**Kick-off: low two-way tunnel tug**

Our dealers' customers move parts on wheeled carts and want to stop pushing them by hand. We need a low, battery-driven automated vehicle that follows magnetic floor tape, drives under a cart from either end, raises two pins into it and tows it away.

The carts exist. Each is 1,000 mm long, with its underside 310 mm above the floor. Two guide rails hang 425 mm apart, down to 260 mm. Flared pockets for 35 mm pins lie 470 mm apart on the centre line, and a pin must enter by at least 15 mm. Sites have 30 or 50 mm tape and ISO 15693 floor tags.

Targets:
- Tow 400 kg, rolling on the cart's own castors, at 0.6 m/s either way, over 4 % ramps and round curves of 1 m radius.
- 24 V supply, 400 W of drive power, three hours at full power on one charge.
- Stop at a station within 10 mm. On any loss of power, stop with a full cart within 0.3 m on the level.
- At most 1,900 mm long, for goods lifts, and 180 kg.
- Controls in reach with a cart on. One person must be able to free a tug that has stopped under a cart.
- A dealer's fitter must reach battery and electrics with the tug standing on the floor.
- Dry indoor use, 0 to 40 °C, among people: ISO 3691-4 applies.

We plan 200 a year. Works cost should stay under €7,000, as the dealer's margin comes on top. We are a sheet-metal and machining firm. Tooling is capped at €20,000, and two fitters build every vehicle.

## Design

**What 400 kg asks of the floor contact**

At the mass limit, tug and cart make 580 kg. With 2 % rolling resistance, a 4 % ramp needs 580 × 9.81 × 0.06 = 341 N. The cart rolls on its own castors, so none of its weight helps the tug to grip, and 180 kg leaves no room for ballast. The driven wheels must therefore carry most of the tug's own weight.

**Two drive units, not one**

I compare one and two units, each with two 100 W motors and 480 N on its wheels. At a friction of 0.7, one unit grips with 336 N and pulls 292 N at rated torque. Both are below 341 N, and its stop from 0.68 m/s takes 0.40 m. Two units grip with 672 N and stop in 0.20 m. They also make both ends alike, so one unit is designed and built twice.

The units stand 358 mm either side of the middle, outside the pins. The battery goes between the pins. Behind a drive unit it would add its own 240 mm and make the tug 1,924 mm long, over the limit.

**Steering inside 392 mm**

Each unit swivels ±90° and is turned by the speed difference of its two wheels. A 1 m curve needs asin(358/1,000) = 21°. Steering motors would add two drives and their electronics, which the cost aim rules out. A ring encoder reports each angle.

The unit must swing between the walls, 196 mm from its axis. Motors in line with the wheels give a half width of 122 + 24 + 40 = 186 mm, and the wheel's corner then swings at 197 mm. That leaves nothing to the walls, and turned by 90° the wheel would hit the electrical bay's bulkhead, 160 mm from the axis. So the motors lie side by side, ahead of and behind a fixed 20 mm axle, and drive the wheels through spur gears. The outermost screw heads now swing at 187 mm. A frame of 40 mm profile would leave 160 mm a side, so the body is a shell with 4 mm walls.

**Torque at the wheel**

A 15:1 gearhead and 24:48 teeth of module 2 give 30:1. From 3,000 rpm that is 100 rpm, or 0.68 m/s on a 130 mm tyre. Each wheel gets 5 × 2 × 0.95 = 9.5 N·m, and four give 9.5 × 4 / 0.065 = 585 N against the 341 N needed. The spring-applied brakes of 0.5 N·m give 15 N·m a wheel, 923 N in all, so grip sets the stopping distance.

**Keeping four wheels down**

Four springs of 125 N and about 460 N of unit weight put 960 N on the drive wheels. Castors at the ends carry the rest. Over the crest of a 4 % ramp a unit rises by 237 × 913 / 1,150 × 0.04 = 7.5 mm; it has 10 mm up and 22 mm down. A rocker of ±3° lets both wheels of a unit touch an uneven floor, against a rubber pad.

In a brake stop, 336 N at the floor loads a unit's guides, whose bushes have centres 40 mm apart, with about 3.4 kN in sum. Plain bushes at 0.15 would drag with 510 N and lock a unit that has 250 N of spring force. Ball bushes on hardened 25 mm shafts drag with about 20 N.

**Pins that can miss**

The tug will not always stop exactly under the pockets. A pin driven up by a screw would lift the cart or stall. Here a spring lifts the pin, and a worm gear motor with a crank only pushes it down. A blocked pin waits under the cart and enters as the tug creeps on. With a free pin the crank needs at most 58 N × 22.5 mm = 1.3 N·m, against 3.5 N·m; the rest helps to pull down a pin that sticks.

The stroke of 45 mm takes the tip from 287 to 332 mm. If one pin takes all the grip it sees 672 N; I design for 740 N. Six rollers, 419 mm across, run between the cart's rails with 3 mm a side.

**Energy**

The middle bay takes a 24 V, 60 Ah lithium iron phosphate pack. Four motors and their drivers draw 26 A at rated load, and logic and brakes up to 3.6 A: 60 / 29.6 = 2.0 h. Level towing needs far less than rated power. A charging plate on the side lets the tug charge between trips.

**Shapes for 200 a year**

The tooling cap rules out press tools. Body, deck and brackets are laser-cut sheet and plate, bent where needed; the body is welded in a jig and powder coated. Clinch nuts give threads in thin sheet. Shafts, hubs and pins are turned, and running faces are ground.

Only parts needed 800 times a year get a mould: the polyurethane tyre and the glass-filled nylon gear case, with 2.5 mm walls and 1.5° of draft. The rubber pad needs just a steel-rule die. Motors, drivers, scanners, castors, slides, safety relay and controls are bought.

**Stopping without the controller**

Stop buttons, contact strips and the scanners' stop fields go to a safety relay. It takes the torque off and closes the brakes on two channels. The contact strip is 30 mm deep, far less than the stopping distance, so the scanners must see people first.

**Cables through a turning post**

Two looms, 9 and 7 mm thick, run from each unit's junction box up the hollow post, whose 22 mm bore lets them twist. Two stop pins end the swivel at 90° and protect them. The power leads run along one wall, and the trunk cable between the two controllers along the other.

**Building and reaching it**

Drive units, pin modules, electrical plates and lids are built and wired on the bench, which suits two fitters. Pin modules go in from below before the drive units, electrics from above, then lids, battery drawer and deck. In service, four screws free each hinged lid, and the battery slides out on the left, over a loose stand. A jack screw under a hole in the deck lifts each unit's wheels.

**Check against the brief**

- Cart fit: met. Highest point 296 mm under 310; 419 mm between rails 425 apart; pins enter 332 − 310 = 22 mm.
- 400 kg on 4 %: met by calculation, 585 N rated and 672 N of grip against 341 N.
- Speed: met, 0.68 m/s both ways against 0.6. Curve: met, 21° of 90°.
- 24 V and 400 W: met, four 24 V motors of 100 W. Three hours at full power: missed, 2.0 h. It takes a pack of at least 3 × 29.6 = 89 Ah, which makes the drawer heavier: up to 16 × 89 / 60 = 24 kg of battery. Built like the present pack it would be 244 × 89 / 60 = 362 mm deep, too much beside latch and socket, so it needs denser cells; whether they fit between the pins has to be worked out.
- Stop within 0.3 m: to be tested; 0.20 m plus the brakes' delay at a friction of 0.7.
- Tape and tags: to be tested. Four sensors 182 mm wide span both tapes and two readers take ISO 15693 tags, but they must read from 30 and 55 mm above the floor. Station within 10 mm: to be tested.
- Length: met, 1,684 of 1,900 mm. Mass: not shown. The model's pieces add up to about 164 kg, and the larger pack makes that 172 of 180 kg, still without the cables, the reserve battery, the drawer's lock and the rated scanners' extra weight; the sum has to be completed, and the tug weighed.
- Controls: met; the nearest button is 602 mm from the middle, and the cart ends at 500.
- Freeing a stopped tug: met while the pack has charge. A held button opens the brakes and lowers the pins. With a flat pack it needs 24 V at the charging inlet, so that case is missed. A small 24 V reserve battery must feed the release circuit, but only while the button is held, so that a loss of power still closes the brakes; its capacity has to be worked out.
- Access on the floor: met for the electrical plates and for the motor drivers, whose feet are screwed to the bulkhead from the lid side; with screws from the wheel arch they would come off only from below. Met for the battery, whose open drawer lands on its stand after 4 mm. Missed for the tag readers and the wheel and pin motors, which are reached from below. For readers and motors I see no cheap cure: may the dealer raise the tug for them?
- 0 to 40 °C: to be tested. ISO 3691-4: missed so far. The standard asks for performance level d in detecting people, and the chosen scanners state none. Scanners rated for it must replace them; their fit in the noses and the level of the whole stop chain have to be worked out.
- Cost and tooling: not costed. Unpowered swivels, twin units, laser-cut sheet and few moulds serve them, but quotes must be set against €7,000 and €20,000 before release, and the two fitters' hours against 200 tugs a year.

Trade-offs I accept:
- The open drawer, with its 16 kg battery 346 mm from the middle, tips with about 64 N·m in all. At 150 kg the castors carry 510 N, which holds 510 × 0.12 = 61 N·m, so the rocker pads would have to supply the rest. At 164 kg they would carry 650 N and hold 78 N·m. A 24 kg pack raises the 64 N·m to 64 + 8 × 9.81 × 0.346 = 91 N·m. So each tug comes with a loose stand, a U of 3 mm sheet 320 mm long, with sides 52 mm high and 200 mm apart that leave the drawer's bolt free. The fitter sets it against the left wall before he opens the drawer, and a label by the handle tells him to. The hatch's lower edge, 56 mm above the floor, lands on it after 4 mm, which tilts the tug by 4 / (500 − 120), or 0.6°. Without the stand the tug may tip, and a label can be overlooked. That hazard stays open until the drawer has a lock that only the stand in its place frees.
- The gear cases and the side plates behind them hang 9.8 mm above the floor, close beside the tyres.
- A pin module comes out only after its drive unit, with the tug raised, so it too waits for the answer on raising.
- The body is not sealed, so it stays indoors.

The model below does not have the larger pack, the reserve battery, the rated scanners, the drawer's lock, its loose stand and its label yet, and the tug is not released without them.

design.py (build123d, millimetres) builds the pieces and their assembly, and ends with product, the parts list, where each made piece names the folder of its shop programs. Its other words: bodies: what moves as one, the first standing still; joins: how the copies of a body hold; joints: a tree, each at 0 in the pose drawn; stops: copies that meet at the end of a range; couples: gears, screws, belts and cables; followers: pushed along until they touch; rolls: how it runs on the floor; springs: their two ends; cables: drawn only; order: each copy with the way it comes from, and how far; show: about six seconds of the product at work; along: threaded on before the wire is fixed; yearly: how many are made in a year; spec: the ratings, loads, sizes and flows of such a product; drives: what moves each axis; tools: tool points with their payload. Part 1 of 5:

FILE: design.py
"""Two-way tunnel tug for magnetic floor tape: it drives under a cart, raises two pins into it and tows 400 kg.

The front (touchscreen) is at -x, the battery drawer at -y. The two halves are alike: each is drawn as the rear
one, x pointing outward, and the front one is turned half round.
"""
import math

from build123d import *


# ---- Body
HALF_W = 200
WALL_T, SHEET_T, PLATE_T, FRAME_T = 4, 3, 6, 8
BEND_R = 3
INNER = HALF_W - WALL_T
SKIRT_Z, SHELF_Z, SLOT_Z, NOSE_Z, DECK_Z = 30, 57, 127, 245, 281
DECK_X, STEP_X, SLOT_X, CORNER_X, NOSE_X, TOE_X = 496, 510, 733, 748, 808, 810
NOSE_Y, NOSE_R = 78, 12  # half the middle facet, and its bends
SWIVEL_X = 358  # drive units, in the middles of the arches
ARCH_BASE, ARCH_TOP, ARCH_Z, ARCH_R = 242, 155, 125, 10
BAY_X, SILL_Z, HATCH_Z, HATCH_R = 140, 55, 252, 3  # battery bay
SEAM = 1  # gap round lids and hatch
FRAME_Z = DECK_Z - SHEET_T - FRAME_T  # underside of the deck frame
FRAME_RIM, FRAME_END = 24, 30
BULKHEAD_X, BAY_FLOOR_Z = 518, 100  # electrical bays
BRIDGE_Z, BRIDGE_W = 244, 160
SERVICE_X, SERVICE_D = 387, 30
DECK_SCREWS = [(s * x, y) for s in (-1, 1) for x, y in ((245, -187), (245, 187), (151, 0), (485, 0))]
CLIP_SCREWS = [(s * x, 238) for s in (-1, 1) for x in (316, 450)]  # in the left wall
GROMMET_HOLE, LOOP_HOLE = 30, 40  # the larger one passes the looms' plugs
TRUNK_Y, TRUNK_Z, TRUNK_END_Z = 172, 250, 215  # cable ways along the walls
LOOP_Y, LOOP_Z = 135, 195  # cable ways from the drive units
FLOOR_WAYS = [(570, 0), (708, -172)]  # cable ways up into the electrical bays
POWER_CLIP_PITCH, POWER_CLIP_Y, LEAD_CLIP_Y, LOOM_CLIP_Y = 110, 154, 128, 104  # the last on the bridges, the others under them
BAY_CLIP_SCREWS = [(x, -186) for x in (-105, -35, 35, 105)]  # under the deck frame: they hold the trunk cable above the hatch
CHARGER_Z, CHARGER_PLATE, CHARGER_BAR, CHARGER_PITCH = 102, (160, 68, 8), (132, 18, 4), 36  # on the right wall
CHARGER_SCREWS, CHARGER_BOLT_PITCH, BAR_SCREW_PITCH = (148, 56), 100, 116
CHARGER_STUDS, CHARGER_STUD, CHARGER_WAY = [(s * BAR_SCREW_PITCH / 2, s * CHARGER_PITCH / 2) for s in (-1, 1)], (14, 16), 15
INLET_AT, INLET_D, INLET_L = (-165, 79), 34, 46  # the capped socket for a charging lead, in the front slot below the scanner's fan
INLET_THREAD, INLET_DEPTH = 25, 33

# ---- Guide rollers
ROLLERS = [(x, y) for x in (-488, 0, 488) for y in (-187, 187)]
ROLLER_D, ROLLER_H, ROLLER_GAP, ROLLER_EYE, ROLLER_SPACER = 45, 12.5, 1, 19, 4

# ---- Lids and control panels
HINGE_X, HINGE_Y, HINGE_SIZE, HINGE_T, KNUCKLE_D, HINGE_PITCH = 536, 135, 40, 5, 11, 25
LID_OPEN = {"front": 119.7, "rear": 128}  # where it lies back on the guide rollers
LID_CORNERS = [(HINGE_X + SEAM / 2, 183), (736, 183), (791, 77)]
LID_SCREWS = [(x, s * y) for x, y in ((725, 175), (783, 68)) for s in (-1, 1)]
LEDGE_IN, LEDGE_OUT = 15, 8  # the ledge under the lid's rim
HANDLE_X, HANDLE_PITCH, HANDLE_H = 770, 96, 31
FASCIA_GAP, FASCIA_T = 7, 3
FASCIA_CORNERS = [(710, 175), (750, 94)]
FASCIA_BACK = {"front": 572, "rear": 600}
FASCIA_SCREWS = {end: [(x, s * y) for x, y in spots for s in (-1, 1)] for end, spots in
                 {"front": ((591, 164), (703, 164), (734, 108)), "rear": ((612, 164), (703, 164), (738, 90))}.items()}
BUTTONS = {"front": {"red": (717, -63), "green": (717, 63), "white": (686, 98), "yellow": (602, 98)},
           "rear": {"red": (708, -84), "green": (646, -84), "black": (708, 84), "yellow": (646, 84)}}
STOPS = {"front": (685, -128), "rear": (672, -137)}
BUTTON_HOLE, BUTTON_DEPTH = 22.3, 36  # IEC 60947-5-1 panel hole
BUTTON_WINDOW, STOP_WINDOW = 33, 44
SCREEN_X, SCREEN, SCREEN_CUT, SCREEN_DEPTH = 638, (102, 128), (93, 119), 24  # 4.3 inch operator panel
SWITCH_AT, SWITCH_RIM, SWITCH_CUT = (603, -127), (25, 31), (22, 28.5)
PORT_AT, PORT, PORT_CUT, PORT_PITCH = (643, 142), (52, 21), (34, 14), 44
SPEAKER_X, SPEAKER, SPEAKER_H, SPEAKER_PITCH, SPEAKER_WAY = 676, 80, 20, 60, 16
ANTENNA_X, ANTENNA, ANTENNA_WAY = 715, (20, 60, 5), 8  # under the front fascia
LAMP_Z, LAMP_D, LAMP_THREAD = 188, 52, 30

# ---- Scanner and contact strip
SCANNER_X, SCANNER, SCANNER_H, SCANNER_EAR = 777, 50, 76.3, (9, 31)
SCANNER_PLATE, SCANNER_PLATE_PITCH = (52, 104), 90
STRIP_Z, STRIP_DEPTH, STRIP_CAP = (SKIRT_Z + SHELF_Z) / 2, 30, 14
STRIP_SCREWS = (-173, -72, 72, 173)
RAIL = [(0, -6), (2, -6), (2, -9.5), (6, -9.5), (6, 9.5), (2, 9.5), (2, 6), (0, 6)]
STRIP_WAY, RAIL_GAP = 8, 14  # the strip's lead leaves between the two halves of the rail
RAIL_L = HALF_W - STRIP_CAP - RAIL_GAP / 2

# ---- Battery drawer
TRAY_T, TRAY_H, TRAY_Z = 2, 50, 60
SLIDE_L, SLIDE_DEEP, SLIDE_T, SLIDE_BALL, SLIDE_H = 300, 12.7, 1.2, 3.5, (45, 37.4, 29.8)  # 45 mm ball-bearing slide: bay, middle and drawer rail
SLIDE_Z, SLIDE_BAY_HOLES, SLIDE_TRAY_HOLES = 88, (37, 165, 261), (35, 150, 265)  # the holes back from the left wall
SLIDE_ROOM = 13.25  # 13.1 over the powder, the middle of the 12.7 to 13.5 that the slides' sprung tabs take up
TRAY_X = BAY_X - SLIDE_ROOM
PULL_Z, PULL, PULL_DISH, PULL_PITCH = 178, (115, 66), (90, 45), (102, 54)
LATCH_W, LATCH_H, LATCH_DEPTH, BOLT_D, BOLT_LIFT = 48, 60, 20, 7, 12
LATCH_Y = -HALF_W + SHEET_T + LATCH_DEPTH  # the pocket's back
BOLT_Y, LATCH_Z, LATCH_PITCH = LATCH_Y - 7, 88, (28, 28)
BOLT_TIP_Z, BOLT_RAMP = SILL_Z - SHEET_T - 1, 40  # the sill lifts the bolt by its ramp
BATTERY, BATTERY_Y, BATTERY_PITCH = (240, 244, 175), -46, (120, 200)
SOCKET_Z, SOCKET_BACK, SOCKET_PITCH, SOCKET_FOOT_Y = 100, 108, 44, 134
FUSE_AT, FUSE_PITCH = (80, 180), 60  # the main fuse, beside the socket

# ---- Drive unit, about its swivel axis
WHEEL_D, WHEEL_W, TRACK, TREAD = 130, 40, 248, 8
AXLE_Z, AXLE_D = WHEEL_D / 2, 20
MODULE, PINION_TEETH, GEAR_TEETH, BACKLASH = 2, 24, 48, 0.12
MOTOR_X = MODULE * (PINION_TEETH + GEAR_TEETH) / 2
MOTOR, MOTOR_L, MOTOR_OFFSET, MOTOR_PCD, MOTOR_SPIGOT, MOTOR_SHAFT, KEY = 90, 122, 18, 104, 25, 15, 5  # 90 mm gearhead
BRAKE_D, BRAKE_L, BRAKE_HOLE = 46, 24, 48  # on the motor's back
MOTOR_OUTLET, MOTOR_ELBOW = (46, 33), (12, 8)  # the lead leaves the motor's top through a swivelling elbow
BOX_Y, BOX_T, BOX_X, BOX_Z = 66, 8, 122, (34, 132)
BLOCK_W, BLOCK_Z, POCKET, POCKET_R, POCKET_DEPTH = 50, (38, 124), (30.2, 68), 7, 44
BLOCK_SCREWS = [(x, z) for x in (-16, 16) for z in (47, 112)]
GEAR_Y, GEAR_W, GEAR_BORE, GEAR_PCD, PINION_W = 82, 16, 56, 72, 18
PINION_Y = GEAR_Y + GEAR_W - PINION_W
HUB_SHOULDER = 86
CASE_GAP, CASE_T, CASE_DRAFT, CASE_EAR = 2, 2.5, 1.5, (12, 3)  # the gear case, clear of the teeth all round
CASE_DEPTH = GEAR_Y + GEAR_W + CASE_GAP - BOX_Y - BOX_T
CASE_FOOT = CASE_GAP + CASE_DEPTH * math.tan(math.radians(CASE_DRAFT))  # from the teeth to its wall, at the box side
CASE_SCREWS = [(-66, 44), (62, 108), (110, AXLE_Z)]  # outside the tyre, where a driver reaches them
NIPPLE_AT, NIPPLE_BOSS = (80, 82), (12, 7)  # over the pinion's teeth; the wall's arch leaves it free
SPACER_L, SPACER_D, BEARING_W, AXLE_WASHER_T = 12, 26, 12, 8
WHEEL_BEARINGS = [BOX_Y + BOX_T + SPACER_L + k * (SPACER_L + BEARING_W) for k in (0, 1)]
AXLE_END = WHEEL_BEARINGS[1] + BEARING_W
SENSOR, SENSOR_Z, SENSOR_PITCH, BRACKET_SCREWS_Z = (21.5, 182, 40), 30, 168, (80, 102)
SENSOR_GAP = 15  # keeps the tape sensor away from steel and motor
SENSOR_X = BOX_X + SHEET_T + SENSOR_GAP
JUNCTION_X, JUNCTION_Z, JUNCTION, PORT_Z = 100, 129, (46, 128, 34), 138  # its face toward the post, and its underside
MOTOR_CLIP_Y = 42  # on the centre block
ROCKER_Z, ROCKER_D, ROCK = 102, 16, 3
PAD, PAD_SQUEEZE = (28, 64, 8), 0.3  # 80 Shore A, under the post: the rocker resists with about 15 N m a degree
POST_HEAD, POST_FLATS, POST_D, POST_BORE = 54, 30, 30, 22
POST_Z = BLOCK_Z[1] - POCKET_DEPTH + PAD[2] - PAD_SQUEEZE
POST_SHOULDER = round(ROCKER_Z + (BLOCK_Z[1] - ROCKER_Z) * math.cos(math.radians(ROCK))
                      + math.sqrt(POST_HEAD ** 2 - POST_FLATS ** 2) / 2 * math.sin(math.radians(ROCK)), 1)
WINDOW_Z, WINDOW, WINDOW_R, WINDOW_X = 127, (21, 20), 6, 4  # the looms enter the hollow post here
STEER, STOP_PIN_Z, STOP_PIN_L, STOP_R = 90, 138, 28, 41
STOP_ANGLE = 180 - STEER - math.degrees(math.asin((8 + 13) / 2 / STOP_R))  # two 8 mm pins, against a 13 mm screw head behind the post
BUMP, DROOP = 10, 22
QUILL_D, QUILL_Z, QUILL_FLANGE, QUILL_FLANGE_T, QUILL_PCD = 65, 144, 138, 10, 56
SWIVEL_BEARINGS, SWIVEL_BEARING_W = (151, 210), 9  # 6906
QUILL_TOP, QUILL_SINK = QUILL_Z + QUILL_FLANGE_T, 2  # the flange's top, and the seats of shafts and springs in it
SHAFT_D, SHAFT_PITCH, BALL_BUSH = 25, 108, (35, 40)  # KH 2540, two on each shaft: they roll with 20 N of drag under a brake stop
SLEEVE_D, SLEEVE_HOLE, SLEEVE_Z, SLEEVE_PCD = 148, 68, QUILL_TOP + BUMP, 116
SPRING_PCD, SPRING_ANGLE, SPRING_POCKET, SPRING_ROOF = 104, 140, 30, 8
ADJUSTER_L, ADJUST, SEAT_T = 25, 8, 4  # the set screws move the springs' seats 8 mm each way: 30 N a unit
SPRING_Z, SEAT_Z = QUILL_TOP - QUILL_SINK, BRIDGE_Z - SPRING_ROOF - ADJUST - SEAT_T
CAP_Z, CAP_T, CAP_EAR = 222, 8, 18
JACK_X, JACK_L, JACK_POCKET = 38, 40, 24
ENCODER, ENCODER_RING = (64, 8), 40
SPRING = dict(wire=2.5, outer=28, active_coils=13, free_length=140, fitted_length=SEAT_Z - SPRING_Z)

# ---- Tow pin module, about the pin
PIN_X, PIN_D, PIN_TOP, FLANGE_D, FLANGE_PCD = 235, 35, DECK_Z + 6, 76, 60
STROKE = 45
FLANGE_T, FLANGE_BODY, FLANGE_L, PIN_BUSH = 12, 48, 52, (PIN_D, 39, 50)
PIN_NECK, PIN_BORE, PIN_BORE_L = 30, 21, 95
CARRIER_T, CARRIER_X, CARRIER_Y, BUFFER_T = 15, (-39, 24), 56, 3
CARRIER_TOP = FRAME_Z + FLANGE_T - FLANGE_L - STROKE - BUFFER_T
CARRIER_Z = CARRIER_TOP - CARRIER_T
PIN_Z = CARRIER_Z - 5
BASE_Z, BASE_T, ROD_Y, ROD_D = PIN_Z - 1, 4, 46, 10
FOLLOWER_D, FOLLOWER_W, CRANK_T, CRANK_ARM = 16, 12, 8, (12, 33)  # yoke roller NATR 5
CRANK_Z = CARRIER_TOP + FOLLOWER_D / 2 + STROKE / 2
CRANK_X = CARRIER_X[0] - 1  # its face toward the pin
WORM_X = CRANK_X - CRANK_T - 1 - PLATE_T  # the gear motor's face
WORM_HOLES = [(u, v) for u in (-13, 35) for v in (-15, 15)]
BRACKET_X, BRACKET_Y, BRACKET_R, BRACKET_PITCH = 40, 64, 8, (52, 108)
LIMITS = {"crank down": (WORM_X + PLATE_T, 0, CRANK_Z - 28), "crank up": (WORM_X + PLATE_T, 0, CRANK_Z + 28),  # these see the crank's arm
          "pin up": (CARRIER_X[0] - 1.5, -44, CARRIER_TOP + STROKE - 1)}  # and this the block, at the very end of its stroke
LIMIT_L = 30
PIN_SPRING = dict(wire=1.6, outer=19, active_coils=22, free_length=200, fitted_length=PIN_Z + PIN_BORE_L - BASE_Z)  # 58 N down, 33 N up
MANDREL_D, MANDREL_L = 14, 70

# ---- Castors and electrics
CASTORS = [(575, -140), (575, 140)]
CASTOR_D, CASTOR_W, CASTOR_TRAIL, CASTOR_PLATE, CASTOR_PITCH = 63, 32, 20, (88, 74, 4), (70, 58)
READER_X, READER, READER_H, READER_PITCH, READER_Z, READER_EAR = 673, 82, 36.5, 66, 92, 11
READER_SCREWS = [(-57, 79), (57, 79)]
DRIVER, DRIVER_Z, DRIVER_PITCH, DRIVER_FOOT = (40, 218, 116), 174, (200, 90), 5
DRIVER_SOCKETS = {"motors": (-63, LOOP_Z, 23), "power": (55, LOOP_Z, 23), "signals": (-92, 165, 12), "CAN": (-63, 158, 12)}  # y, z, thread
PANEL_X, PANEL, PANEL_T, PANEL_GAP, PANEL_PITCH = 650, (144, 316), 2, 10, (124, 190)
PANEL_Z = BAY_FLOOR_Z + FRAME_T + PANEL_GAP + PANEL_T  # the electrical plates' top
BOARD, BOARD_T, BOARD_Y, STANDOFF = (100, 150), 1.6, -76, 10
BOARD_HOLES = [(x, y) for x in (-45, 45) for y in (-70, 0, 70)]
BOARD_SOCKETS = {"pin supply": (-36, 63), "trunk": (-36, 35.5), "pin motor": (-36, 10.5), "driver": (-36, -3.5), "encoder": (-36, -20), "reader": (-36, -34),
                 "crank down": (-36, -46.5), "crank up": (-36, -58), "supply": (36, 56), "relay": (36, 30.5), "radio": (36, 3.5), "strip": (36, -8.5),
                 "scanner": (36, -21.5), "lamp": (36, -37), "pin up": (36, -51), "brakes": (-24, -64), "lid": (0, -64), "battery": (26, -64)}
CONVERTER_Y, RADIO_Y, MODULE_PITCH = 45, 122, 90
DIN_Y, DIN_L, DIN_PITCH = 52, 96, 72  # EN 60715 top-hat rail, 35 x 7.5
RELAY_Y, BLOCK_Y, LOGIC_FUSE_Y, PIN_FUSE_Y = 17, 53, 81, 90
CONTACTOR_Y, CONTACTOR_PITCH = 130, 56

CLEAR = {3: 3.4, 4: 4.5, 5: 5.5, 6: 6.6, 8: 9}  # ISO 273 clearance holes
PITCH = {3: 0.5, 4: 0.7, 5: 0.8, 6: 1, 8: 1.25}
CORE = {3: 2.5, 4: 3.3, 5: 4.2, 6: 5, 8: 6.8}  # tap drills
CLINCH_HOLE, SMALL_CLINCH_HOLE = 5.4, 4.2  # for the M4 and M3 clinch nuts that stand in for threads in sheet
SINK = 2.24  # ISO 10642 head, in diameters
UP = (Align.CENTER, Align.CENTER, Align.MIN)
DOWN = (Align.CENTER, Align.CENTER, Align.MAX)
X, Y, Z = Vector(1, 0, 0), Vector(0, 1, 0), Vector(0, 0, 1)
FLIP = Rot(180, 0, 0)
TO_X, TO_Y = Location(Plane.YZ), Location(Plane((0, 0, 0), X, Y))  # turn a piece's z to +x, to +y
UPRIGHT = Location(Plane.XZ)  # stands a plate up along x, its z to -y


# ---- Features that many pieces share
def facing(x, y, z, normal=Z):
    """A place on a face, its z out of the face."""
    return Location(Plane((x, y, z), z_dir=normal))


def grid(dx, dy, x=0, y=0):
    return [(x + i * dx / 2, y + j * dy / 2) for i in (-1, 1) for j in (-1, 1)]


def along_x(pitch, x, y):
    return [(x - pitch / 2, y), (x + pitch / 2, y)]


def along_y(pitch, x, y):
    return [(x, y - pitch / 2), (x, y + pitch / 2)]


def ring(pcd, count=4, start=45):
    return [(pcd / 2 * math.cos(a), pcd / 2 * math.sin(a)) for a in (math.radians(start + 360 * k / count) for k in range(count))]


def level(spots, z):
    return [Pos(x, y, z) for x, y in spots]


def both_sides(corners):
    """An outline that is symmetric about x, from its corners at +y."""
    return [(x, -y) for x, y in corners] + list(corners)[::-1]


def drilled(d, depth):
    Cylinder(d / 2, depth, align=DOWN, mode=Mode.SUBTRACT)


def blind(d, depth):
    """A drilled hole that ends in the drill's point."""
    drilled(d, depth)
    with Locations((0, 0, -depth)):
        Cone(0, d / 2, d / 2 / math.tan(math.radians(59)), align=DOWN, mode=Mode.SUBTRACT)


def tapped(m, depth):
    """A blind thread, drilled three pitches deeper."""
    drilled(m, depth)
    blind(CORE[m], depth + 3 * PITCH[m])


def countersunk(m, through):
    drilled(CLEAR[m], through)
    Cone(CLEAR[m] / 2, SINK * m / 2, (SINK * m - CLEAR[m]) / 2, align=DOWN, mode=Mode.SUBTRACT)


def bent(points, t=SHEET_T, r=BEND_R, plane=Plane.XZ):
    """The section of bent sheet, from the corners of its middle line."""
    with BuildSketch(plane) as section:
        with BuildLine():
            FilletPolyline(*points, radius=r + t / 2)
        trace(line_width=t)
    return section.sketch


def half_section(points):
    """The section of a turned piece, from (diameter, z)."""
    with BuildSketch(Plane.XZ) as section:
        Polygon(*[(d / 2, z) for d, z in points], align=None)
    return section.sketch


def nose_outline(back):
    with BuildSketch() as outline:
        Polygon(*both_sides([(back, INNER), (CORNER_X + 2, INNER), (NOSE_X, NOSE_Y)]), align=None)
        fillet(outline.vertices().filter_by(lambda v: CORNER_X < v.X < NOSE_X - 1), BEND_R + SHEET_T)
        fillet(outline.vertices().group_by(Axis.X)[-1], NOSE_R)
    return outline.sketch


def lid_outline(grow=0):
    with BuildSketch() as outline:
        Polygon(*both_sides(LID_CORNERS), align=None)
        if grow:
            offset(amount=grow, kind=Kind.INTERSECTION)
        fillet(outline.vertices(), 2 + max(grow, 0))
    return outline.sketch


def gear_outline(teeth, turn=0):
    """Involute teeth of 20 degrees; one stands at the angle turn."""
    pitch, pressure = MODULE * teeth / 2, math.radians(20)
    base, tip, root = pitch * math.cos(pressure), pitch + MODULE, pitch - 1.25 * MODULE
    start = max(base, root)

    def half(r):
        a = math.acos(min(base / r, 1))
        return math.pi / 2 / teeth - BACKLASH / 2 / pitch + math.tan(pressure) - pressure - math.tan(a) + a

    with BuildSketch() as outline:
        with BuildLine():
            for k in range(teeth):
                def at(r, a):
                    a += math.radians(turn) + 2 * math.pi * k / teeth
                    return r * math.cos(a), r * math.sin(a)
                for s in (-1, 1):
                    Spline(*[at(r, s * half(r)) for r in (start + (tip - start) * (i / 4) ** 1.5 for i in range(5))])
                    if start > root:
                        Line(at(root, s * half(start)), at(start, s * half(start)))
                RadiusArc(at(tip, -half(tip)), at(tip, half(tip)), -tip)
                RadiusArc(at(root, half(start)), at(root, 2 * math.pi / teeth - half(start)), -root)
        make_face()
    return outline.sketch


# ---- Welded body
def side_wall():
    outline = [(TOE_X, SKIRT_Z), (TOE_X, SHELF_Z), (SLOT_X, SHELF_Z), (SLOT_X, SLOT_Z), (CORNER_X, SLOT_Z), (CORNER_X, NOSE_Z), (STEP_X, DECK_Z)]
    with BuildPart() as wall:
        with BuildSketch() as side:
            Polygon(*outline, *[(-x, z) for x, z in outline[::-1]], align=None)
            with Locations((-SWIVEL_X, 0), (SWIVEL_X, 0)):
                Polygon((-ARCH_BASE / 2, SKIRT_Z), (ARCH_BASE / 2, SKIRT_Z), (ARCH_TOP / 2, ARCH_Z), (-ARCH_TOP / 2, ARCH_Z), align=None, mode=Mode.SUBTRACT)
            fillet(side.vertices().filter_by(lambda v: abs(v.X) < STEP_X and v.Y < NOSE_Z), ARCH_R)
        extrude(amount=WALL_T)
    return wall.part


def make_right_wall():
    with BuildPart() as wall:
        add(side_wall())
        with Locations((0, CHARGER_Z, WALL_T)):  # for the charging plate
            with Locations(*grid(*CHARGER_SCREWS)):
                drilled(4, WALL_T)
            with Locations(*along_x(CHARGER_BOLT_PITCH, 0, 0)):
                drilled(5, WALL_T)
            with Locations(*CHARGER_STUDS):
                drilled(CHARGER_WAY, WALL_T)
    return wall.part


def make_left_wall():
    with BuildPart() as wall:
        add(side_wall())
        with BuildSketch():
            with Locations((0, (SILL_Z + HATCH_Z) / 2)):
                RectangleRounded(2 * BAY_X, HATCH_Z - SILL_Z, HATCH_R + SEAM)
        extrude(amount=WALL_T, mode=Mode.SUBTRACT)
        with Locations(*level(CLIP_SCREWS, WALL_T)):
            countersunk(4, WALL_T)
    return wall.part


def make_battery_floor():
    with BuildPart() as floor:
        Box(2 * BAY_X, 2 * INNER, SHEET_T, align=DOWN)
        with Locations(*along_x(FUSE_PITCH, *FUSE_AT)):
            drilled(4, SHEET_T)
        with Locations(*along_x(SOCKET_PITCH, 0, SOCKET_FOOT_Y)):
            drilled(CLEAR[4], SHEET_T)
        with Locations((0, BOLT_Y)):
            drilled(BOLT_D + 2, SHEET_T)
    return floor.part


def make_battery_bulkhead():
    with BuildPart() as bulkhead:
        with BuildSketch():
            with Locations((0, SILL_Z - SHEET_T)):
                Rectangle(2 * INNER, FRAME_Z - SILL_Z + SHEET_T, align=(Align.CENTER, Align.MIN))
            with Locations((-TRUNK_Y, TRUNK_Z), (TRUNK_Y, TRUNK_Z)):
                Circle(GROMMET_HOLE / 2, mode=Mode.SUBTRACT)
        extrude(amount=SHEET_T)
        with Locations(*[(back - INNER, SLIDE_Z, SHEET_T) for back in SLIDE_BAY_HOLES]):
            drilled(4, SHEET_T)
    return bulkhead.part


def make_end_bulkhead():
    with BuildPart() as bulkhead:
        with BuildSketch():
            with Locations((0, BAY_FLOOR_Z)):
                Rectangle(2 * INNER, NOSE_Z - SHEET_T - BAY_FLOOR_Z, align=(Align.CENTER, Align.MIN))
            with Locations(*along_x(2 * TRUNK_Y, 0, TRUNK_END_Z)):
                Circle(GROMMET_HOLE / 2, mode=Mode.SUBTRACT)
            with Locations(*along_x(2 * LOOP_Y, 0, LOOP_Z)):
                Circle(LOOP_HOLE / 2, mode=Mode.SUBTRACT)
            with Locations(*grid(*DRIVER_PITCH, 0, DRIVER_Z)):  # M4: the driver is screwed on from the lid side
                Circle(2, mode=Mode.SUBTRACT)
            with Locations(*along_x(2 * HINGE_Y, 0, NOSE_Z - SHEET_T)):  # room for the hinges' nuts
                RectangleRounded(HINGE_SIZE, 10, 2, mode=Mode.SUBTRACT)
        extrude(amount=SHEET_T)
    return bulkhead.part


SHAFTS, SPRING_SPOTS = along_y(SHAFT_PITCH, 0, 0), ring(SPRING_PCD, 2, SPRING_ANGLE)
SLEEVE_BOLTS = ring(SLEEVE_PCD, 2, 0) + ring(SLEEVE_PCD, 2)


def make_drive_bridge():
    with BuildPart() as bridge:
        with BuildSketch():
            Rectangle(BRIDGE_W, 2 * INNER)
            Circle(SLEEVE_HOLE / 2 + 1, mode=Mode.SUBTRACT)
            SlotCenterToCenter(2 * JACK_X, 12, mode=Mode.SUBTRACT)
            SlotCenterToCenter(SHAFT_PITCH, SHAFT_D + 4, rotation=90, mode=Mode.SUBTRACT)
            with Locations(*SPRING_SPOTS):
                Circle(6, mode=Mode.SUBTRACT)
        extrude(amount=FRAME_T)
        with Locations(*level(SLEEVE_BOLTS, FRAME_T)):
            countersunk(8, FRAME_T)
        with Locations(*level(along_y(2 * LOOM_CLIP_Y, 0, 0) + along_y(2 * LEAD_CLIP_Y, 0, 0) + along_x(POWER_CLIP_PITCH, 0, POWER_CLIP_Y), FRAME_T)):
            drilled(4, FRAME_T)
    return bridge.part


def make_castor_plate():  # the floor of an electrical bay
    with BuildPart() as plate:
        with BuildSketch():
            with Locations((BULKHEAD_X + SHEET_T, 0)):
                Rectangle(SLOT_X - BULKHEAD_X - 2 * SHEET_T, 2 * INNER, align=(Align.MIN, Align.CENTER))
            with Locations(*FLOOR_WAYS):
                Circle(GROMMET_HOLE / 2, mode=Mode.SUBTRACT)
        extrude(amount=FRAME_T)
        with Locations(*[place for castor in CASTORS for place in level(grid(*CASTOR_PITCH, *castor), FRAME_T)]):
            drilled(8, FRAME_T)
        with Locations(*level(grid(*PANEL_PITCH, PANEL_X), FRAME_T)):
            drilled(5, FRAME_T)
    return plate.part


def make_deck_frame():
    length, rim, bay = STEP_X - SHEET_T - BEND_R, INNER - FRAME_RIM, PIN_X + BRACKET_X + 15
    with BuildPart() as frame:
        with BuildSketch():
            Rectangle(2 * length, 2 * INNER)
            RectangleRounded(2 * BAY_X - 4, 2 * rim, 10, mode=Mode.SUBTRACT)
            for s in (-1, 1):
                with Locations((s * (bay + length - FRAME_END) / 2, 0)):
                    RectangleRounded(length - FRAME_END - bay, 2 * rim, 10, mode=Mode.SUBTRACT)
                with Locations(*[(s * (BAY_X + bay) / 2, side * (rim + BRACKET_Y + 10) / 2) for side in (-1, 1)]):
                    RectangleRounded(bay - BAY_X - 2 * FRAME_RIM, rim - BRACKET_Y - 10, 10, mode=Mode.SUBTRACT)
                with Locations((s * PIN_X, 0)):
                    Circle(FLANGE_D / 2 + 0.5, mode=Mode.SUBTRACT)
        extrude(amount=FRAME_T)
        with Locations(*level(DECK_SCREWS + BAY_CLIP_SCREWS, FRAME_T)):
            drilled(4, FRAME_T)
        with Locations(*level(ROLLERS, FRAME_T)):
            drilled(8, FRAME_T)
        with Locations(*level(grid(*BRACKET_PITCH, -PIN_X) + grid(*BRACKET_PITCH, PIN_X), FRAME_T)):
            countersunk(6, FRAME_T)
    return frame.part


def make_slot_wall():
    """The back and the roof of the scanner's slot."""
    half = SHEET_T / 2
    with BuildPart() as wall:
        extrude(bent([(SLOT_X - half, SHELF_Z - SHEET_T), (SLOT_X - half, SLOT_Z + half), (NOSE_X, SLOT_Z + half)]), INNER, both=True)
        extrude(nose_outline(SLOT_X - SHEET_T), NOSE_Z, mode=Mode.INTERSECT)
        with BuildSketch(Plane.XY.offset(SLOT_Z)):  # the scanner goes in through here
            with Locations((SCANNER_X - 2, 0)):
                RectangleRounded(SCANNER + 6, SCANNER_PLATE[1], 3)
        extrude(amount=SHEET_T, mode=Mode.SUBTRACT)
        with Locations(*[facing(SLOT_X, y, z, X) for y, z in READER_SCREWS]):
            drilled(CLEAR[4], SHEET_T)
    return wall.part


def make_inlet_wall():
    """The front slot's wall."""
    with BuildPart() as wall:
        add(make_slot_wall())
        with Locations(facing(SLOT_X, *INLET_AT, X)):
            drilled(INLET_THREAD + 0.5, SHEET_T)
    return wall.part


def make_bumper_shelf():
    half = SHEET_T / 2
    with BuildPart() as shelf:
        extrude(bent([(SLOT_X, SHELF_Z - half), (TOE_X - half, SHELF_Z - half), (TOE_X - half, SKIRT_Z)]), INNER, both=True)
        with Locations(*[facing(TOE_X, y, STRIP_Z, X) for y in STRIP_SCREWS]):
            drilled(CLEAR[4], SHEET_T)
        with Locations(facing(TOE_X, 0, STRIP_Z, X)):
            drilled(STRIP_WAY, SHEET_T)
        with Locations(*[(SCANNER_X, s * SCANNER_PLATE_PITCH / 2, SHELF_Z) for s in (-1, 1)]):
            drilled(3, SHEET_T)
        with Locations(*level(along_y(2 * SCANNER_EAR[1], SCANNER_X + SCANNER_EAR[0], 0), SHELF_Z)):  # room for the scanner's screws
            drilled(5, SHEET_T)
    return shelf.part


def make_nose_band():
    with BuildPart() as band:
        with BuildSketch(Plane.XY.offset(SLOT_Z + SHEET_T)):
            add(nose_outline(SLOT_X))
            offset(amount=-SHEET_T, mode=Mode.SUBTRACT)
            split(bisect_by=Plane.YZ.offset(SLOT_X + BEND_R))  # its ends lap inside the walls
        extrude(amount=NOSE_Z - SLOT_Z - 2 * SHEET_T)
        with Locations(facing(NOSE_X, 0, LAMP_Z, X)):
            drilled(LAMP_THREAD + 0.5, SHEET_T)
    return band.part


def make_nose_top():
    """The step down from the deck, and the surround of the lid."""
    half = SHEET_T / 2
    with BuildPart() as top:
        extrude(bent([(DECK_X, DECK_Z - half), (STEP_X - half, DECK_Z - half), (STEP_X - half, NOSE_Z - half), (NOSE_X, NOSE_Z - half)]), INNER, both=True)
        extrude(nose_outline(DECK_X), DECK_Z, mode=Mode.INTERSECT)
        extrude(lid_outline(SEAM), DECK_Z, mode=Mode.SUBTRACT)
        with Locations(*level(hinge_holes(-1), NOSE_Z)):
            drilled(CLINCH_HOLE, SHEET_T)
    return top.part


def make_lid_ledge():
    with BuildPart() as ledge:
        with BuildSketch():
            add(lid_outline(LEDGE_OUT))
            add(lid_outline(-LEDGE_IN), mode=Mode.SUBTRACT)
            split(bisect_by=Plane.YZ.offset(HINGE_X + HINGE_SIZE / 2))
        extrude(amount=-SHEET_T)
        with Locations(*LID_SCREWS):
            drilled(3, SHEET_T)
    return ledge.part


# ---- Covers
def make_deck():
    with BuildPart() as deck:
        with BuildSketch():
            RectangleRounded(2 * DECK_X - SEAM, 2 * INNER - SEAM, 2)
            for s in (-1, 1):
                with Locations((s * PIN_X, 0)):
                    Circle(FLANGE_D / 2 + 0.5, mode=Mode.SUBTRACT)
                with Locations((s * SERVICE_X, 0)):
                    Circle(SERVICE_D / 2, mode=Mode.SUBTRACT)
            with Locations(*ROLLERS):
                Circle(CLEAR[8] / 2, mode=Mode.SUBTRACT)
        extrude(amount=-SHEET_T)
        with Locations(*DECK_SCREWS):
            countersunk(4, SHEET_T)
    return deck.part


def hinge_holes(side):
    """In the body (-1) or in the lid (1)."""
    return [spot for s in (-1, 1) for spot in along_y(HINGE_PITCH, HINGE_X + side * HINGE_PITCH / 2, s * HINGE_Y)]


HANDLE_HOLES = along_y(HANDLE_PITCH, HANDLE_X, 0)


def lid(end):
    with BuildPart() as plate:
        extrude(lid_outline(), -SHEET_T)
        with Locations(*LID_SCREWS):
            countersunk(3, SHEET_T)
        with Locations(*hinge_holes(1), *HANDLE_HOLES):
            drilled(CLINCH_HOLE, SHEET_T)
        with Locations(*FASCIA_SCREWS[end]):
            drilled(SMALL_CLINCH_HOLE, SHEET_T)
        with Locations(*BUTTONS[end].values(), STOPS[end]):
            drilled(BUTTON_HOLE, SHEET_T)
    return plate.part


def make_front_lid():
    with BuildPart() as plate:
        add(lid("front"))
        with BuildSketch():
            for at, size in (((SCREEN_X, 0), SCREEN_CUT), (SWITCH_AT, SWITCH_CUT), (PORT_AT, PORT_CUT)):
                with Locations(at):
                    RectangleRounded(*size, 0.5)
        extrude(amount=-SHEET_T, mode=Mode.SUBTRACT)
        with Locations(*along_x(PORT_PITCH, *PORT_AT)):
            drilled(SMALL_CLINCH_HOLE, SHEET_T)
        with Locations((ANTENNA_X, 0)):
            drilled(ANTENNA_WAY, SHEET_T)
    return plate.part


def make_rear_lid():
    with BuildPart() as plate:
        add(lid("rear"))
        with Locations((SPEAKER_X, 0)):
            drilled(SPEAKER_WAY, SHEET_T)
            with Locations(*grid(SPEAKER_PITCH, SPEAKER_PITCH)):
                drilled(CLEAR[4], SHEET_T)
    return plate.part


def fascia(end, windows):
    with BuildPart() as plate:
        with BuildSketch() as outline:
            Polygon(*both_sides([(FASCIA_BACK[end], FASCIA_CORNERS[0][1]), *FASCIA_CORNERS]), align=None)
            fillet(outline.vertices(), 3)
            with Locations(*BUTTONS[end].values()):
                Circle(BUTTON_WINDOW / 2, mode=Mode.SUBTRACT)
            with Locations(STOPS[end]):
                Circle(STOP_WINDOW / 2, mode=Mode.SUBTRACT)
            with Locations(*FASCIA_SCREWS[end]):
                Circle(CLEAR[4] / 2, mode=Mode.SUBTRACT)  # wide, as acrylic grows more than the lid
            for at, (dx, dy) in windows:
                with Locations(at):
                    RectangleRounded(dx + 2 * SEAM, dy + 2 * SEAM, 1.5, mode=Mode.SUBTRACT)
        extrude(amount=FASCIA_T)
    return plate.part


def make_front_fascia():
    return fascia("front", [((SCREEN_X, 0), SCREEN), (SWITCH_AT, SWITCH_RIM), (PORT_AT, PORT)])


def make_rear_fascia():
    return fascia("rear", [((SPEAKER_X, 0), (SPEAKER, SPEAKER))])


def make_scanner_plate():
    with BuildPart() as plate:
        with BuildSketch():
            RectangleRounded(*SCANNER_PLATE, 3)
        extrude(amount=-SHEET_T)
        with Locations((0, -SCANNER_PLATE_PITCH / 2), (0, SCANNER_PLATE_PITCH / 2)):
            countersunk(3, SHEET_T)
        with Locations(*both_sides([SCANNER_EAR])):
            drilled(3, SHEET_T)
    return plate.part


def make_strip_rail():
    """The half at +y; the other is the same, turned over."""
    with BuildPart() as rail:
        with BuildSketch(Plane.XZ.offset(-RAIL_GAP / 2)):
            Polygon(*RAIL, align=None)
        extrude(amount=RAIL_L, dir=Y)
        with Locations(*[facing(0, y, 0, -X) for y in STRIP_SCREWS if y > 0]):
            drilled(4, RAIL[3][0])
    return rail.part


ROLLER_RING = ROLLER_SPACER - ROLLER_GAP  # the 608 bearing lies between a circlip here and a shoulder
ROLLER_SEAT, ROLLER_GROOVE = ROLLER_RING + 7, (23, 1.1)  # DIN 472
ROLLER_BORE = [(ROLLER_EYE, ROLLER_H), (ROLLER_EYE, ROLLER_SEAT), (21.92, ROLLER_SEAT), (21.92, 0.5), (22.92, 0)]
ROLLER_EDGE = 3


def make_guide_roller():
    with BuildPart() as roller:
        revolve(half_section([(ROLLER_D, 0), (ROLLER_D, ROLLER_H), *ROLLER_BORE]), Axis.Z)
        fillet(roller.edges().filter_by(GeomType.CIRCLE).group_by(SortBy.RADIUS)[-1], ROLLER_EDGE)
        with Locations((0, 0, ROLLER_RING)):
            drilled(*ROLLER_GROOVE)
    return roller.part


# ---- Battery drawer
def make_hatch():
    with BuildPart() as hatch:
        with BuildSketch():
            with Locations((0, (SILL_Z + HATCH_Z) / 2)):
                RectangleRounded(2 * (BAY_X - SEAM), HATCH_Z - SILL_Z - 2 * SEAM, HATCH_R)
            with Locations((0, PULL_Z)):
                RectangleRounded(PULL_DISH[0] + 1, PULL_DISH[1] + 1, 4, mode=Mode.SUBTRACT)
            with Locations((0, TRAY_Z + TRAY_T + LATCH_H / 2)):
                RectangleRounded(LATCH_W, LATCH_H, 1.5, mode=Mode.SUBTRACT)
        extrude(amount=-SHEET_T)
        with Locations(*grid(*PULL_PITCH, 0, PULL_Z)):
            drilled(CLINCH_HOLE, SHEET_T)
    return hatch.part


def make_battery_tray():
    x, front = TRAY_X - TRAY_T / 2, SHEET_T - HALF_W
    with BuildPart() as tray:
        extrude(bent([(-x, TRAY_H), (-x, TRAY_T / 2), (x, TRAY_T / 2), (x, TRAY_H)], TRAY_T, TRAY_T, Plane.XZ.offset(-front)), SOCKET_BACK - front, dir=Y)
        with Locations(*level(grid(*BATTERY_PITCH, 0, BATTERY_Y), TRAY_T)):
            drilled(CLEAR[5], TRAY_T)
        with Locations((0, BOLT_Y, TRAY_T)):
            drilled(BOLT_D + 2, TRAY_T)
        with Locations(*[facing(s * TRAY_X, back - INNER, SLIDE_Z - TRAY_Z, s * X) for s in (-1, 1) for back in SLIDE_TRAY_HOLES]):
            drilled(CLINCH_HOLE, TRAY_T)
    return tray.part


def make_latch_pocket():
    x, back = (LATCH_W + SHEET_T) / 2 + 1, SHEET_T / 2
    with BuildPart() as pocket:
        extrude(bent([(-x, -LATCH_DEPTH), (-x, back), (x, back), (x, -LATCH_DEPTH)], plane=Plane.XY), LATCH_H + SHEET_T, dir=Z)
        with Locations(*[facing(u, 0, v, -Y) for u, v in grid(*LATCH_PITCH, 0, LATCH_Z - TRAY_Z - TRAY_T)]):
            drilled(3, SHEET_T)
    return pocket.part


def make_socket_bracket():
    half, foot, high = SHEET_T / 2, SOCKET_FOOT_Y - SOCKET_BACK, SOCKET_Z - SILL_Z
    with BuildPart() as bracket:
        extrude(bent([(half, high + 15), (half, half), (foot + 10, half)], plane=Plane.YZ), SOCKET_PITCH / 2 + 10, both=True)
        for s in (-1, 1):
            with Locations((s * SOCKET_PITCH / 2, foot, SHEET_T), facing(s * SOCKET_PITCH / 2, SHEET_T, high, Y)):
                drilled(CLEAR[4], SHEET_T)
    return bracket.part


# ---- Drive unit
def gear_pair_outline(grow):
    """Round the tips of wheel gear and pinion, about the axle."""
    big, small = (MODULE * (teeth / 2 + 1) + grow for teeth in (GEAR_TEETH, PINION_TEETH))
    lean = math.asin((big - small) / MOTOR_X)
    with BuildSketch() as outline:
        with BuildLine():
            a, b, c, d = both_sides([(x + r * math.sin(lean), r * math.cos(lean)) for x, r in ((0, big), (MOTOR_X, small))])
            Line(a, b)
            ThreePointArc(b, (MOTOR_X + small, 0), c)
            Line(c, d)
            ThreePointArc(d, (-big, 0), a)
        make_face()
    return outline.sketch


def make_box_side():
    with BuildPart() as side:
        with BuildSketch():
            with Locations((0, sum(BOX_Z) / 2)):
                RectangleRounded(2 * BOX_X, BOX_Z[1] - BOX_Z[0], 4)
            with Locations((0, AXLE_Z)):  # it shuts the gear case's back
                add(gear_pair_outline(CASE_FOOT + CASE_T))
            with Locations((-MOTOR_X, AXLE_Z + MOTOR_OFFSET)):  # the other wheel's brake stands through here
                Circle(BRAKE_HOLE / 2, mode=Mode.SUBTRACT)
        extrude(amount=-BOX_T)
        with Locations((0, AXLE_Z, 0)):
            drilled(AXLE_D, BOX_T)
        with Locations((MOTOR_X, AXLE_Z, 0)):
            drilled(MOTOR_SPIGOT, BOX_T)
        with Locations(*CASE_SCREWS):
            drilled(4, BOX_T)
        with Locations(*[facing(x, z, -BOX_T, -Z) for x, z in motor_holes() + BLOCK_SCREWS]):
            countersunk(6, BOX_T)
        with Locations(*[facing(s * BOX_X, z, -BOX_T / 2, s * X) for s in (-1, 1) for z in BRACKET_SCREWS_Z],
                       *[facing(k * JUNCTION_X, BOX_Z[1], -BOX_T / 2, Y) for k in (-1, 0, 1)]):
            tapped(4, 8)
    return side.part


# The gear case stands on z = 0, about the axle, with +y down. It is packed with grease.
CASE_EARS = [(x, AXLE_Z - z) for x, z in CASE_SCREWS]
CASE_NIPPLE, CASE_TOP = (NIPPLE_AT[0], AXLE_Z - NIPPLE_AT[1]), CASE_DEPTH + NIPPLE_BOSS[1]
CASE_HOLES = [((0, 0), HUB_SHOULDER + 2), ((MOTOR_X, 0), 12)]  # gap seals, before the wheel's rim and the pinion's washer


def gear_case_outside():
    with BuildPart() as case:
        extrude(gear_pair_outline(CASE_FOOT + CASE_T), CASE_DEPTH + CASE_T, dir=Z, taper=CASE_DRAFT)
        fillet(case.edges().group_by(Axis.Z)[-1], CASE_T + 1)
        with BuildSketch():
            for ear in CASE_EARS:
                SlotCenterPoint(Vector(ear) / 2, ear, CASE_EAR[0])
        extrude(amount=CASE_EAR[1])
        with Locations((*CASE_NIPPLE, CASE_DEPTH)):
            Cone(NIPPLE_BOSS[0] / 2 + 0.2, NIPPLE_BOSS[0] / 2, NIPPLE_BOSS[1], align=UP)
    return case.part


def gear_case_room():
    notch = MOTOR_L + BRAKE_L - 2 * BOX_Y - BOX_T + 1
    with BuildPart() as room:
        extrude(gear_pair_outline(CASE_FOOT), CASE_DEPTH, dir=Z, taper=CASE_DRAFT)
        fillet(room.edges().group_by(Axis.Z)[-1], 1)
        with Locations((-MOTOR_X, -MOTOR_OFFSET)):  # round the other wheel's brake
            Cone(BRAKE_HOLE / 2, BRAKE_HOLE / 2 - 0.5, notch, align=UP)
        for at, d in CASE_HOLES:
            with Locations((*at, CASE_DEPTH)):
                Cylinder(d / 2, CASE_T, align=UP)
        with Locations(*CASE_EARS):
            Cylinder(CLEAR[4] / 2, CASE_EAR[1], align=UP)
    return room.part


def make_gear_case():
    with BuildPart() as case:
        add(gear_case_outside())
        add(gear_case_room(), mode=Mode.SUBTRACT)
        with Locations((*CASE_NIPPLE, CASE_TOP)):
            drilled(6, NIPPLE_BOSS[1])
    return case.part


def motor_holes():
    return [(MOTOR_X + u, AXLE_Z + MOTOR_OFFSET + v) for u, v in ring(MOTOR_PCD)]

def make_centre_block():
    with BuildPart() as block:
        with Locations((0, 0, BLOCK_Z[0])):
            Box(BLOCK_W, 2 * BOX_Y, BLOCK_Z[1] - BLOCK_Z[0], align=UP)
        with BuildSketch(Plane.XY.offset(BLOCK_Z[1])):
            RectangleRounded(*POCKET, POCKET_R)
        extrude(amount=-POCKET_DEPTH, mode=Mode.SUBTRACT)
        with Locations(facing(0, BOX_Y, AXLE_Z, Y)):
            drilled(AXLE_D, 2 * BOX_Y)
        with Locations(facing(BLOCK_W / 2, 0, ROCKER_Z, X)):
            drilled(ROCKER_D, BLOCK_W)
        with Locations(*[facing(x, s * BOX_Y, z, s * Y) for x, z in BLOCK_SCREWS for s in (-1, 1)]):
            tapped(6, 14)
        with Locations((0, MOTOR_CLIP_Y, BLOCK_Z[1])):
            tapped(4, 8)
    return block.part


def make_rocker_pad():
    with BuildPart() as pad:
        with BuildSketch():
            RectangleRounded(*PAD[:2], POCKET_R)
        extrude(amount=PAD[2])
    return pad.part


def make_sensor_bracket():
    with BuildPart() as bracket:
        with BuildSketch() as outline:
            with Locations((0, SENSOR_Z)):
                Rectangle(SENSOR[1], SENSOR[2], align=(Align.CENTER, Align.MIN))
                Rectangle(2 * (BOX_Y + BOX_T) + 6, BRACKET_SCREWS_Z[1] + 12 - SENSOR_Z, align=(Align.CENTER, Align.MIN))
            fillet(outline.vertices(), 3)
            with Locations(*[(s * (BOX_Y + BOX_T / 2), z) for s in (-1, 1) for z in BRACKET_SCREWS_Z]):
                SlotOverall(12, CLEAR[4], rotation=90, mode=Mode.SUBTRACT)  # sets the height over the tape
        extrude(amount=SHEET_T)
        with Locations(*[(s * SENSOR_PITCH / 2, SENSOR_Z + SENSOR[2] / 2, SHEET_T) for s in (-1, 1)]):
            drilled(CLINCH_HOLE, SHEET_T)
    return bracket.part


def chamfered(d, z0, z1, c=0.5):
    """A plain outside diameter, both ends chamfered."""
    return [(d - 2 * c, z0), (d, z0 + c), (d, z1 - c), (d - 2 * c, z1)]


def eased(d, z0, z1, c=0.5):
    """A plain bore, both mouths chamfered."""
    return [(d + 2 * c, z0), (d, z0 + c), (d, z1 - c), (d + 2 * c, z1)]


def solid_round(outside):
    return half_section([(0, outside[0][1]), *outside, (0, outside[-1][1])])


def hollow_round(outside, inside):
    return half_section([*outside, *inside[::-1]])


def groove(floor, d, z0, z1):
    return half_section([(floor, z0), (d, z0), (d, z1), (floor, z1)])


AXLE = chamfered(AXLE_D - 0.02, 1 - AXLE_END, AXLE_END - 1, 1)  # g6; short, so that its screws clamp the spacers and inner rings
AXLE_THREAD = 16


def make_axle():
    with BuildPart() as axle:
        revolve(solid_round(AXLE), Axis.Z)
        with Locations(*[facing(0, 0, s * AXLE[-1][1], s * Z) for s in (-1, 1)]):
            tapped(8, AXLE_THREAD)
    return axle.part


SPACER, SPACER_BORE = chamfered(SPACER_D, 0, SPACER_L, 0.3), AXLE_D + 0.5


def make_axle_spacer():
    with BuildPart() as spacer:
        revolve(solid_round(SPACER), Axis.Z)
        Hole(SPACER_BORE / 2)
    return spacer.part


AXLE_WASHER = chamfered(SPACER_D, 0, AXLE_WASHER_T, 0.3)  # thick, as it carries its screw's pull across the bearing's bore


def make_axle_washer():
    with BuildPart() as washer:
        revolve(solid_round(AXLE_WASHER), Axis.Z)
        Hole(CLEAR[8] / 2)
    return washer.part


# The hub's z is the distance from the unit's middle; its seats for the 6004 bearings are M7.
RIM = (TRACK / 2 - WHEEL_W / 2, TRACK / 2 + WHEEL_W / 2)
HUB_D, HUB_Z, HUB_SEAT, HUB_DISH = WHEEL_D - 2 * TREAD, GEAR_Y + 1, 41.99, 98
HUB = [(GEAR_BORE - 2.03, HUB_Z), (GEAR_BORE - 0.03, HUB_Z + 1), (GEAR_BORE - 0.03, GEAR_Y + GEAR_W), (HUB_SHOULDER, GEAR_Y + GEAR_W), (HUB_SHOULDER, RIM[0]),
       (HUB_D, RIM[0]), (HUB_D, RIM[1])]
HUB_BORE = [(HUB_SEAT + 1, HUB_Z), (HUB_SEAT, HUB_Z + 0.5), (HUB_SEAT, WHEEL_BEARINGS[0] + BEARING_W), (37, WHEEL_BEARINGS[0] + BEARING_W),
            (37, WHEEL_BEARINGS[1] - 0.2), (HUB_SEAT, WHEEL_BEARINGS[1] - 0.2), (HUB_SEAT, AXLE_END - 0.5), (HUB_SEAT + 1, AXLE_END),
            (HUB_DISH - 8, AXLE_END), (HUB_DISH, AXLE_END + 4), (HUB_DISH, RIM[1] - 1), (HUB_DISH + 2, RIM[1])]


RIM_KEY_D, RIM_KEYS = HUB_D - 4, [(RIM[0] + 7, RIM[0] + 13), (RIM[1] - 13, RIM[1] - 7)]  # two grooves key the tyre; the land between them is knurled


def make_wheel_hub():
    with BuildPart() as hub:
        revolve(hollow_round(HUB, HUB_BORE), Axis.Z)
        for key in RIM_KEYS:
            revolve(groove(RIM_KEY_D, HUB_D, *key), Axis.Z, mode=Mode.SUBTRACT)
        with Locations(*[facing(x, y, GEAR_Y + GEAR_W, -Z) for x, y in ring(GEAR_PCD)]):
            tapped(6, 12)
    return hub.part


def make_tyre():
    with BuildPart() as tyre:
        revolve(half_section([(HUB_D, RIM[0]), (WHEEL_D, RIM[0]), (WHEEL_D, RIM[1]), (HUB_D, RIM[1])]), Axis.Z)
        fillet(tyre.edges().filter_by(GeomType.CIRCLE).group_by(SortBy.RADIUS)[-1], 3)
        for key in RIM_KEYS:
            revolve(groove(RIM_KEY_D, HUB_D, *key), Axis.Z)
    return tyre.part


def make_wheel_gear():
    with BuildPart() as gear:
        extrude(gear_outline(GEAR_TEETH), GEAR_W, dir=Z)
        revolve(solid_round(eased(GEAR_BORE, 0, GEAR_W, 1)), Axis.Z, mode=Mode.SUBTRACT)
        with Locations(*level(ring(GEAR_PCD), GEAR_W)):
            drilled(CLEAR[6], GEAR_W)
    return gear.part


KEYWAY_TOP = MOTOR_SHAFT / 2 + 2.3  # DIN 6885


def make_pinion():
    with BuildPart() as pinion:
        extrude(gear_outline(PINION_TEETH, 180 / PINION_TEETH), PINION_W, dir=Z)
        revolve(solid_round(eased(MOTOR_SHAFT, 0, PINION_W)), Axis.Z, mode=Mode.SUBTRACT)
        Box(KEYWAY_TOP, KEY + 0.03, PINION_W, align=(Align.MIN, Align.CENTER, Align.MIN), mode=Mode.SUBTRACT)
    return pinion.part


# The rocker pin is f7 where it runs in its wrapped bush; its last 8 mm are pressed into the block. Its chamfer draws the post down onto the pad.
ROCKER_FIT, ROCKER_PRESS, ROCKER_LAND = ROCKER_D - 0.03, ROCKER_D + 0.03, BLOCK_W - 8
ROCKER_PIN = [*chamfered(ROCKER_FIT, 0, BLOCK_W, 1)[:2], (ROCKER_FIT, ROCKER_LAND), (ROCKER_PRESS, ROCKER_LAND), *chamfered(ROCKER_PRESS, 0, BLOCK_W)[2:]]


def make_rocker_pin():
    with BuildPart() as pin:
        revolve(solid_round(ROCKER_PIN), Axis.Z)
    return pin.part


# The 6906 bearings slide onto the post, which is g6; a spacer and the circlip locate their inner rings.
POST_SEAT, POST_COLLAR, CLIP_Z, CLIP_GROOVE = POST_D - 0.02, 35, SWIVEL_BEARINGS[1] + SWIVEL_BEARING_W, (28.6, 1.6)  # DIN 471
POST_TOP = CAP_Z + CAP_T + 1
POST = [(POST_HEAD - 2, POST_Z), (POST_HEAD, POST_Z + 1), (POST_HEAD, QUILL_Z - 0.5), (POST_COLLAR, QUILL_Z - 0.5), (POST_COLLAR, SWIVEL_BEARINGS[0]),
        (POST_SEAT, SWIVEL_BEARINGS[0]), (POST_SEAT, POST_TOP - 1), (POST_SEAT - 2, POST_TOP)]
STOP_PIN_HOLE, STOP_PIN_DEPTH = 8.05, 10  # with room for retaining compound
STOP_PINS = [Rot(0, 0, s * STOP_ANGLE) * facing(POST_HEAD / 2, 0, STOP_PIN_Z, X) for s in (1, -1)]


def make_swivel_post():
    with BuildPart() as post:
        revolve(solid_round(POST), Axis.Z)
        revolve(groove(CLIP_GROOVE[0], POST_D, CLIP_Z, CLIP_Z + CLIP_GROOVE[1]), Axis.Z, mode=Mode.SUBTRACT)
        with Locations(*[(s * (POST_FLATS + POST_HEAD) / 2, 0, POST_SHOULDER) for s in (-1, 1)]):
            Box(POST_HEAD, POST_HEAD, POST_HEAD, align=DOWN, mode=Mode.SUBTRACT)  # the shoulders stop the rocker
        with Locations(facing(POST_HEAD / 2, 0, ROCKER_Z, X)):
            drilled(ROCKER_D + 2, POST_HEAD)
        with Locations(*STOP_PINS):
            blind(STOP_PIN_HOLE, STOP_PIN_DEPTH + 1)
        with Locations((0, 0, POST_TOP)):
            drilled(POST_BORE, POST_TOP - WINDOW_Z)
        with BuildSketch(Plane((WINDOW_X, 0, WINDOW_Z + WINDOW[0] / 2), Z, X)):
            RectangleRounded(*WINDOW, WINDOW_R)
        extrude(amount=POST_HEAD / 2, mode=Mode.SUBTRACT)
    return post.part


POST_SPACER_D, POST_SPACER_BORE, POST_SPACER_L = POST_COLLAR, POST_D + 0.5, SWIVEL_BEARINGS[1] - SWIVEL_BEARINGS[0] - SWIVEL_BEARING_W
POST_SPACER = chamfered(POST_SPACER_D, 0, POST_SPACER_L, 0.3)


def make_post_spacer():
    with BuildPart() as spacer:
        revolve(solid_round(POST_SPACER), Axis.Z)
        Hole(POST_SPACER_BORE / 2)
    return spacer.part


QUILL_SEAT, QUILL_STEP = 46.98, SWIVEL_BEARINGS[0] + SWIVEL_BEARING_W  # the seats are 47 N7
QUILL = [*chamfered(QUILL_FLANGE, QUILL_Z, QUILL_TOP), (QUILL_D, QUILL_TOP), (QUILL_D, CAP_Z - 0.5), (QUILL_D - 1, CAP_Z)]
QUILL_BORE = [(48, QUILL_Z), (QUILL_SEAT, QUILL_Z + 0.5), (QUILL_SEAT, QUILL_STEP), (43, QUILL_STEP),
              (43, SWIVEL_BEARINGS[1] - 0.1), (QUILL_SEAT, SWIVEL_BEARINGS[1] - 0.1), (QUILL_SEAT, CAP_Z - 0.5), (48, CAP_Z)]
SHAFT_PILOT, SHAFT_SINK, CAP_THREAD = SHAFT_D + 0.02, (15, 4.5), 11


def make_quill():
    with BuildPart() as quill:
        revolve(hollow_round(QUILL, QUILL_BORE), Axis.Z)
        with Locations(*level(SHAFTS, QUILL_TOP)):
            drilled(SHAFT_PILOT, QUILL_SINK)
            drilled(CLEAR[8], QUILL_FLANGE_T)
        with Locations(*[facing(x, y, QUILL_Z, -Z) for x, y in SHAFTS]):
            drilled(*SHAFT_SINK)
        with Locations(*level(SPRING_SPOTS, QUILL_TOP)):
            drilled(SPRING_POCKET - 1, QUILL_SINK)
        with Locations(*level(ring(QUILL_PCD), CAP_Z)):
            tapped(4, CAP_THREAD)
        with Locations((-STOP_R, 0, QUILL_TOP)):
            drilled(8, QUILL_FLANGE_T)
    return quill.part


SHAFT, SHAFT_THREAD = chamfered(SHAFT_D, SPRING_Z, BRIDGE_Z + DROOP), 16  # h6, 60 HRC


def make_guide_shaft():
    with BuildPart() as shaft:
        revolve(solid_round(SHAFT), Axis.Z)
        with Locations(facing(0, 0, SPRING_Z, -Z)):
            tapped(8, SHAFT_THREAD)
    return shaft.part


SLEEVE, SLEEVE_BORE = chamfered(SLEEVE_D, SLEEVE_Z, BRIDGE_Z, 1), eased(SLEEVE_HOLE, SLEEVE_Z, BRIDGE_Z, 1)
BUSH_SEAT, SLEEVE_THREAD = BALL_BUSH[0] - 0.02, 20  # K7
JACK_POCKET_L, JACK_FLOOR = 40, CAP_Z - DROOP  # the cap's ear lands on this floor
JACK_POCKET_X = JACK_X + (JACK_POCKET - JACK_POCKET_L) / 2


def make_sleeve():
    with BuildPart() as sleeve:
        revolve(hollow_round(SLEEVE, SLEEVE_BORE), Axis.Z)
        with Locations(*SHAFTS):
            add(bush_seat(), mode=Mode.SUBTRACT)
        with Locations(*[facing(x, y, SLEEVE_Z, -Z) for x, y in SPRING_SPOTS]):
            drilled(SPRING_POCKET, BRIDGE_Z - SPRING_ROOF - SLEEVE_Z)
            drilled(8, BRIDGE_Z - SLEEVE_Z)
        with Locations(*level(SLEEVE_BOLTS, BRIDGE_Z)):
            tapped(8, SLEEVE_THREAD)
        with BuildSketch(Plane.XY.offset(JACK_FLOOR)):
            with Locations((JACK_POCKET_X, 0)):
                SlotOverall(JACK_POCKET_L, JACK_POCKET)
        extrude(amount=BRIDGE_Z - JACK_FLOOR, mode=Mode.SUBTRACT)
    return sleeve.part


def bush_seat():
    with BuildPart() as seat:
        revolve(solid_round(eased(BUSH_SEAT, SLEEVE_Z, BRIDGE_Z)), Axis.Z)
    return seat.part


SEAT_SPIGOT = SPRING["outer"] - 2 * SPRING["wire"] - 0.5
SEAT = [(SEAT_SPIGOT - 2, -6), (SEAT_SPIGOT, -5), (SEAT_SPIGOT, 0), *chamfered(SPRING_POCKET - 0.4, 0, SEAT_T, 0.3)]


def make_spring_seat():
    with BuildPart() as seat:
        revolve(solid_round(SEAT), Axis.Z)
    return seat.part


def make_quill_cap():
    """The jack screw in its ear, wound down, lifts the unit's wheels for service."""
    with BuildPart() as cap:
        with BuildSketch():
            Circle(QUILL_D / 2 + 0.5)
            SlotCenterPoint((JACK_X / 2, 0), (JACK_X, 0), CAP_EAR)
            Circle(POST_D / 2 + 2, mode=Mode.SUBTRACT)
        extrude(amount=-CAP_T)
        with Locations(*ring(QUILL_PCD)):
            drilled(CLEAR[4], CAP_T)
        with Locations((JACK_X, 0)):
            drilled(8, CAP_T)
    return cap.part
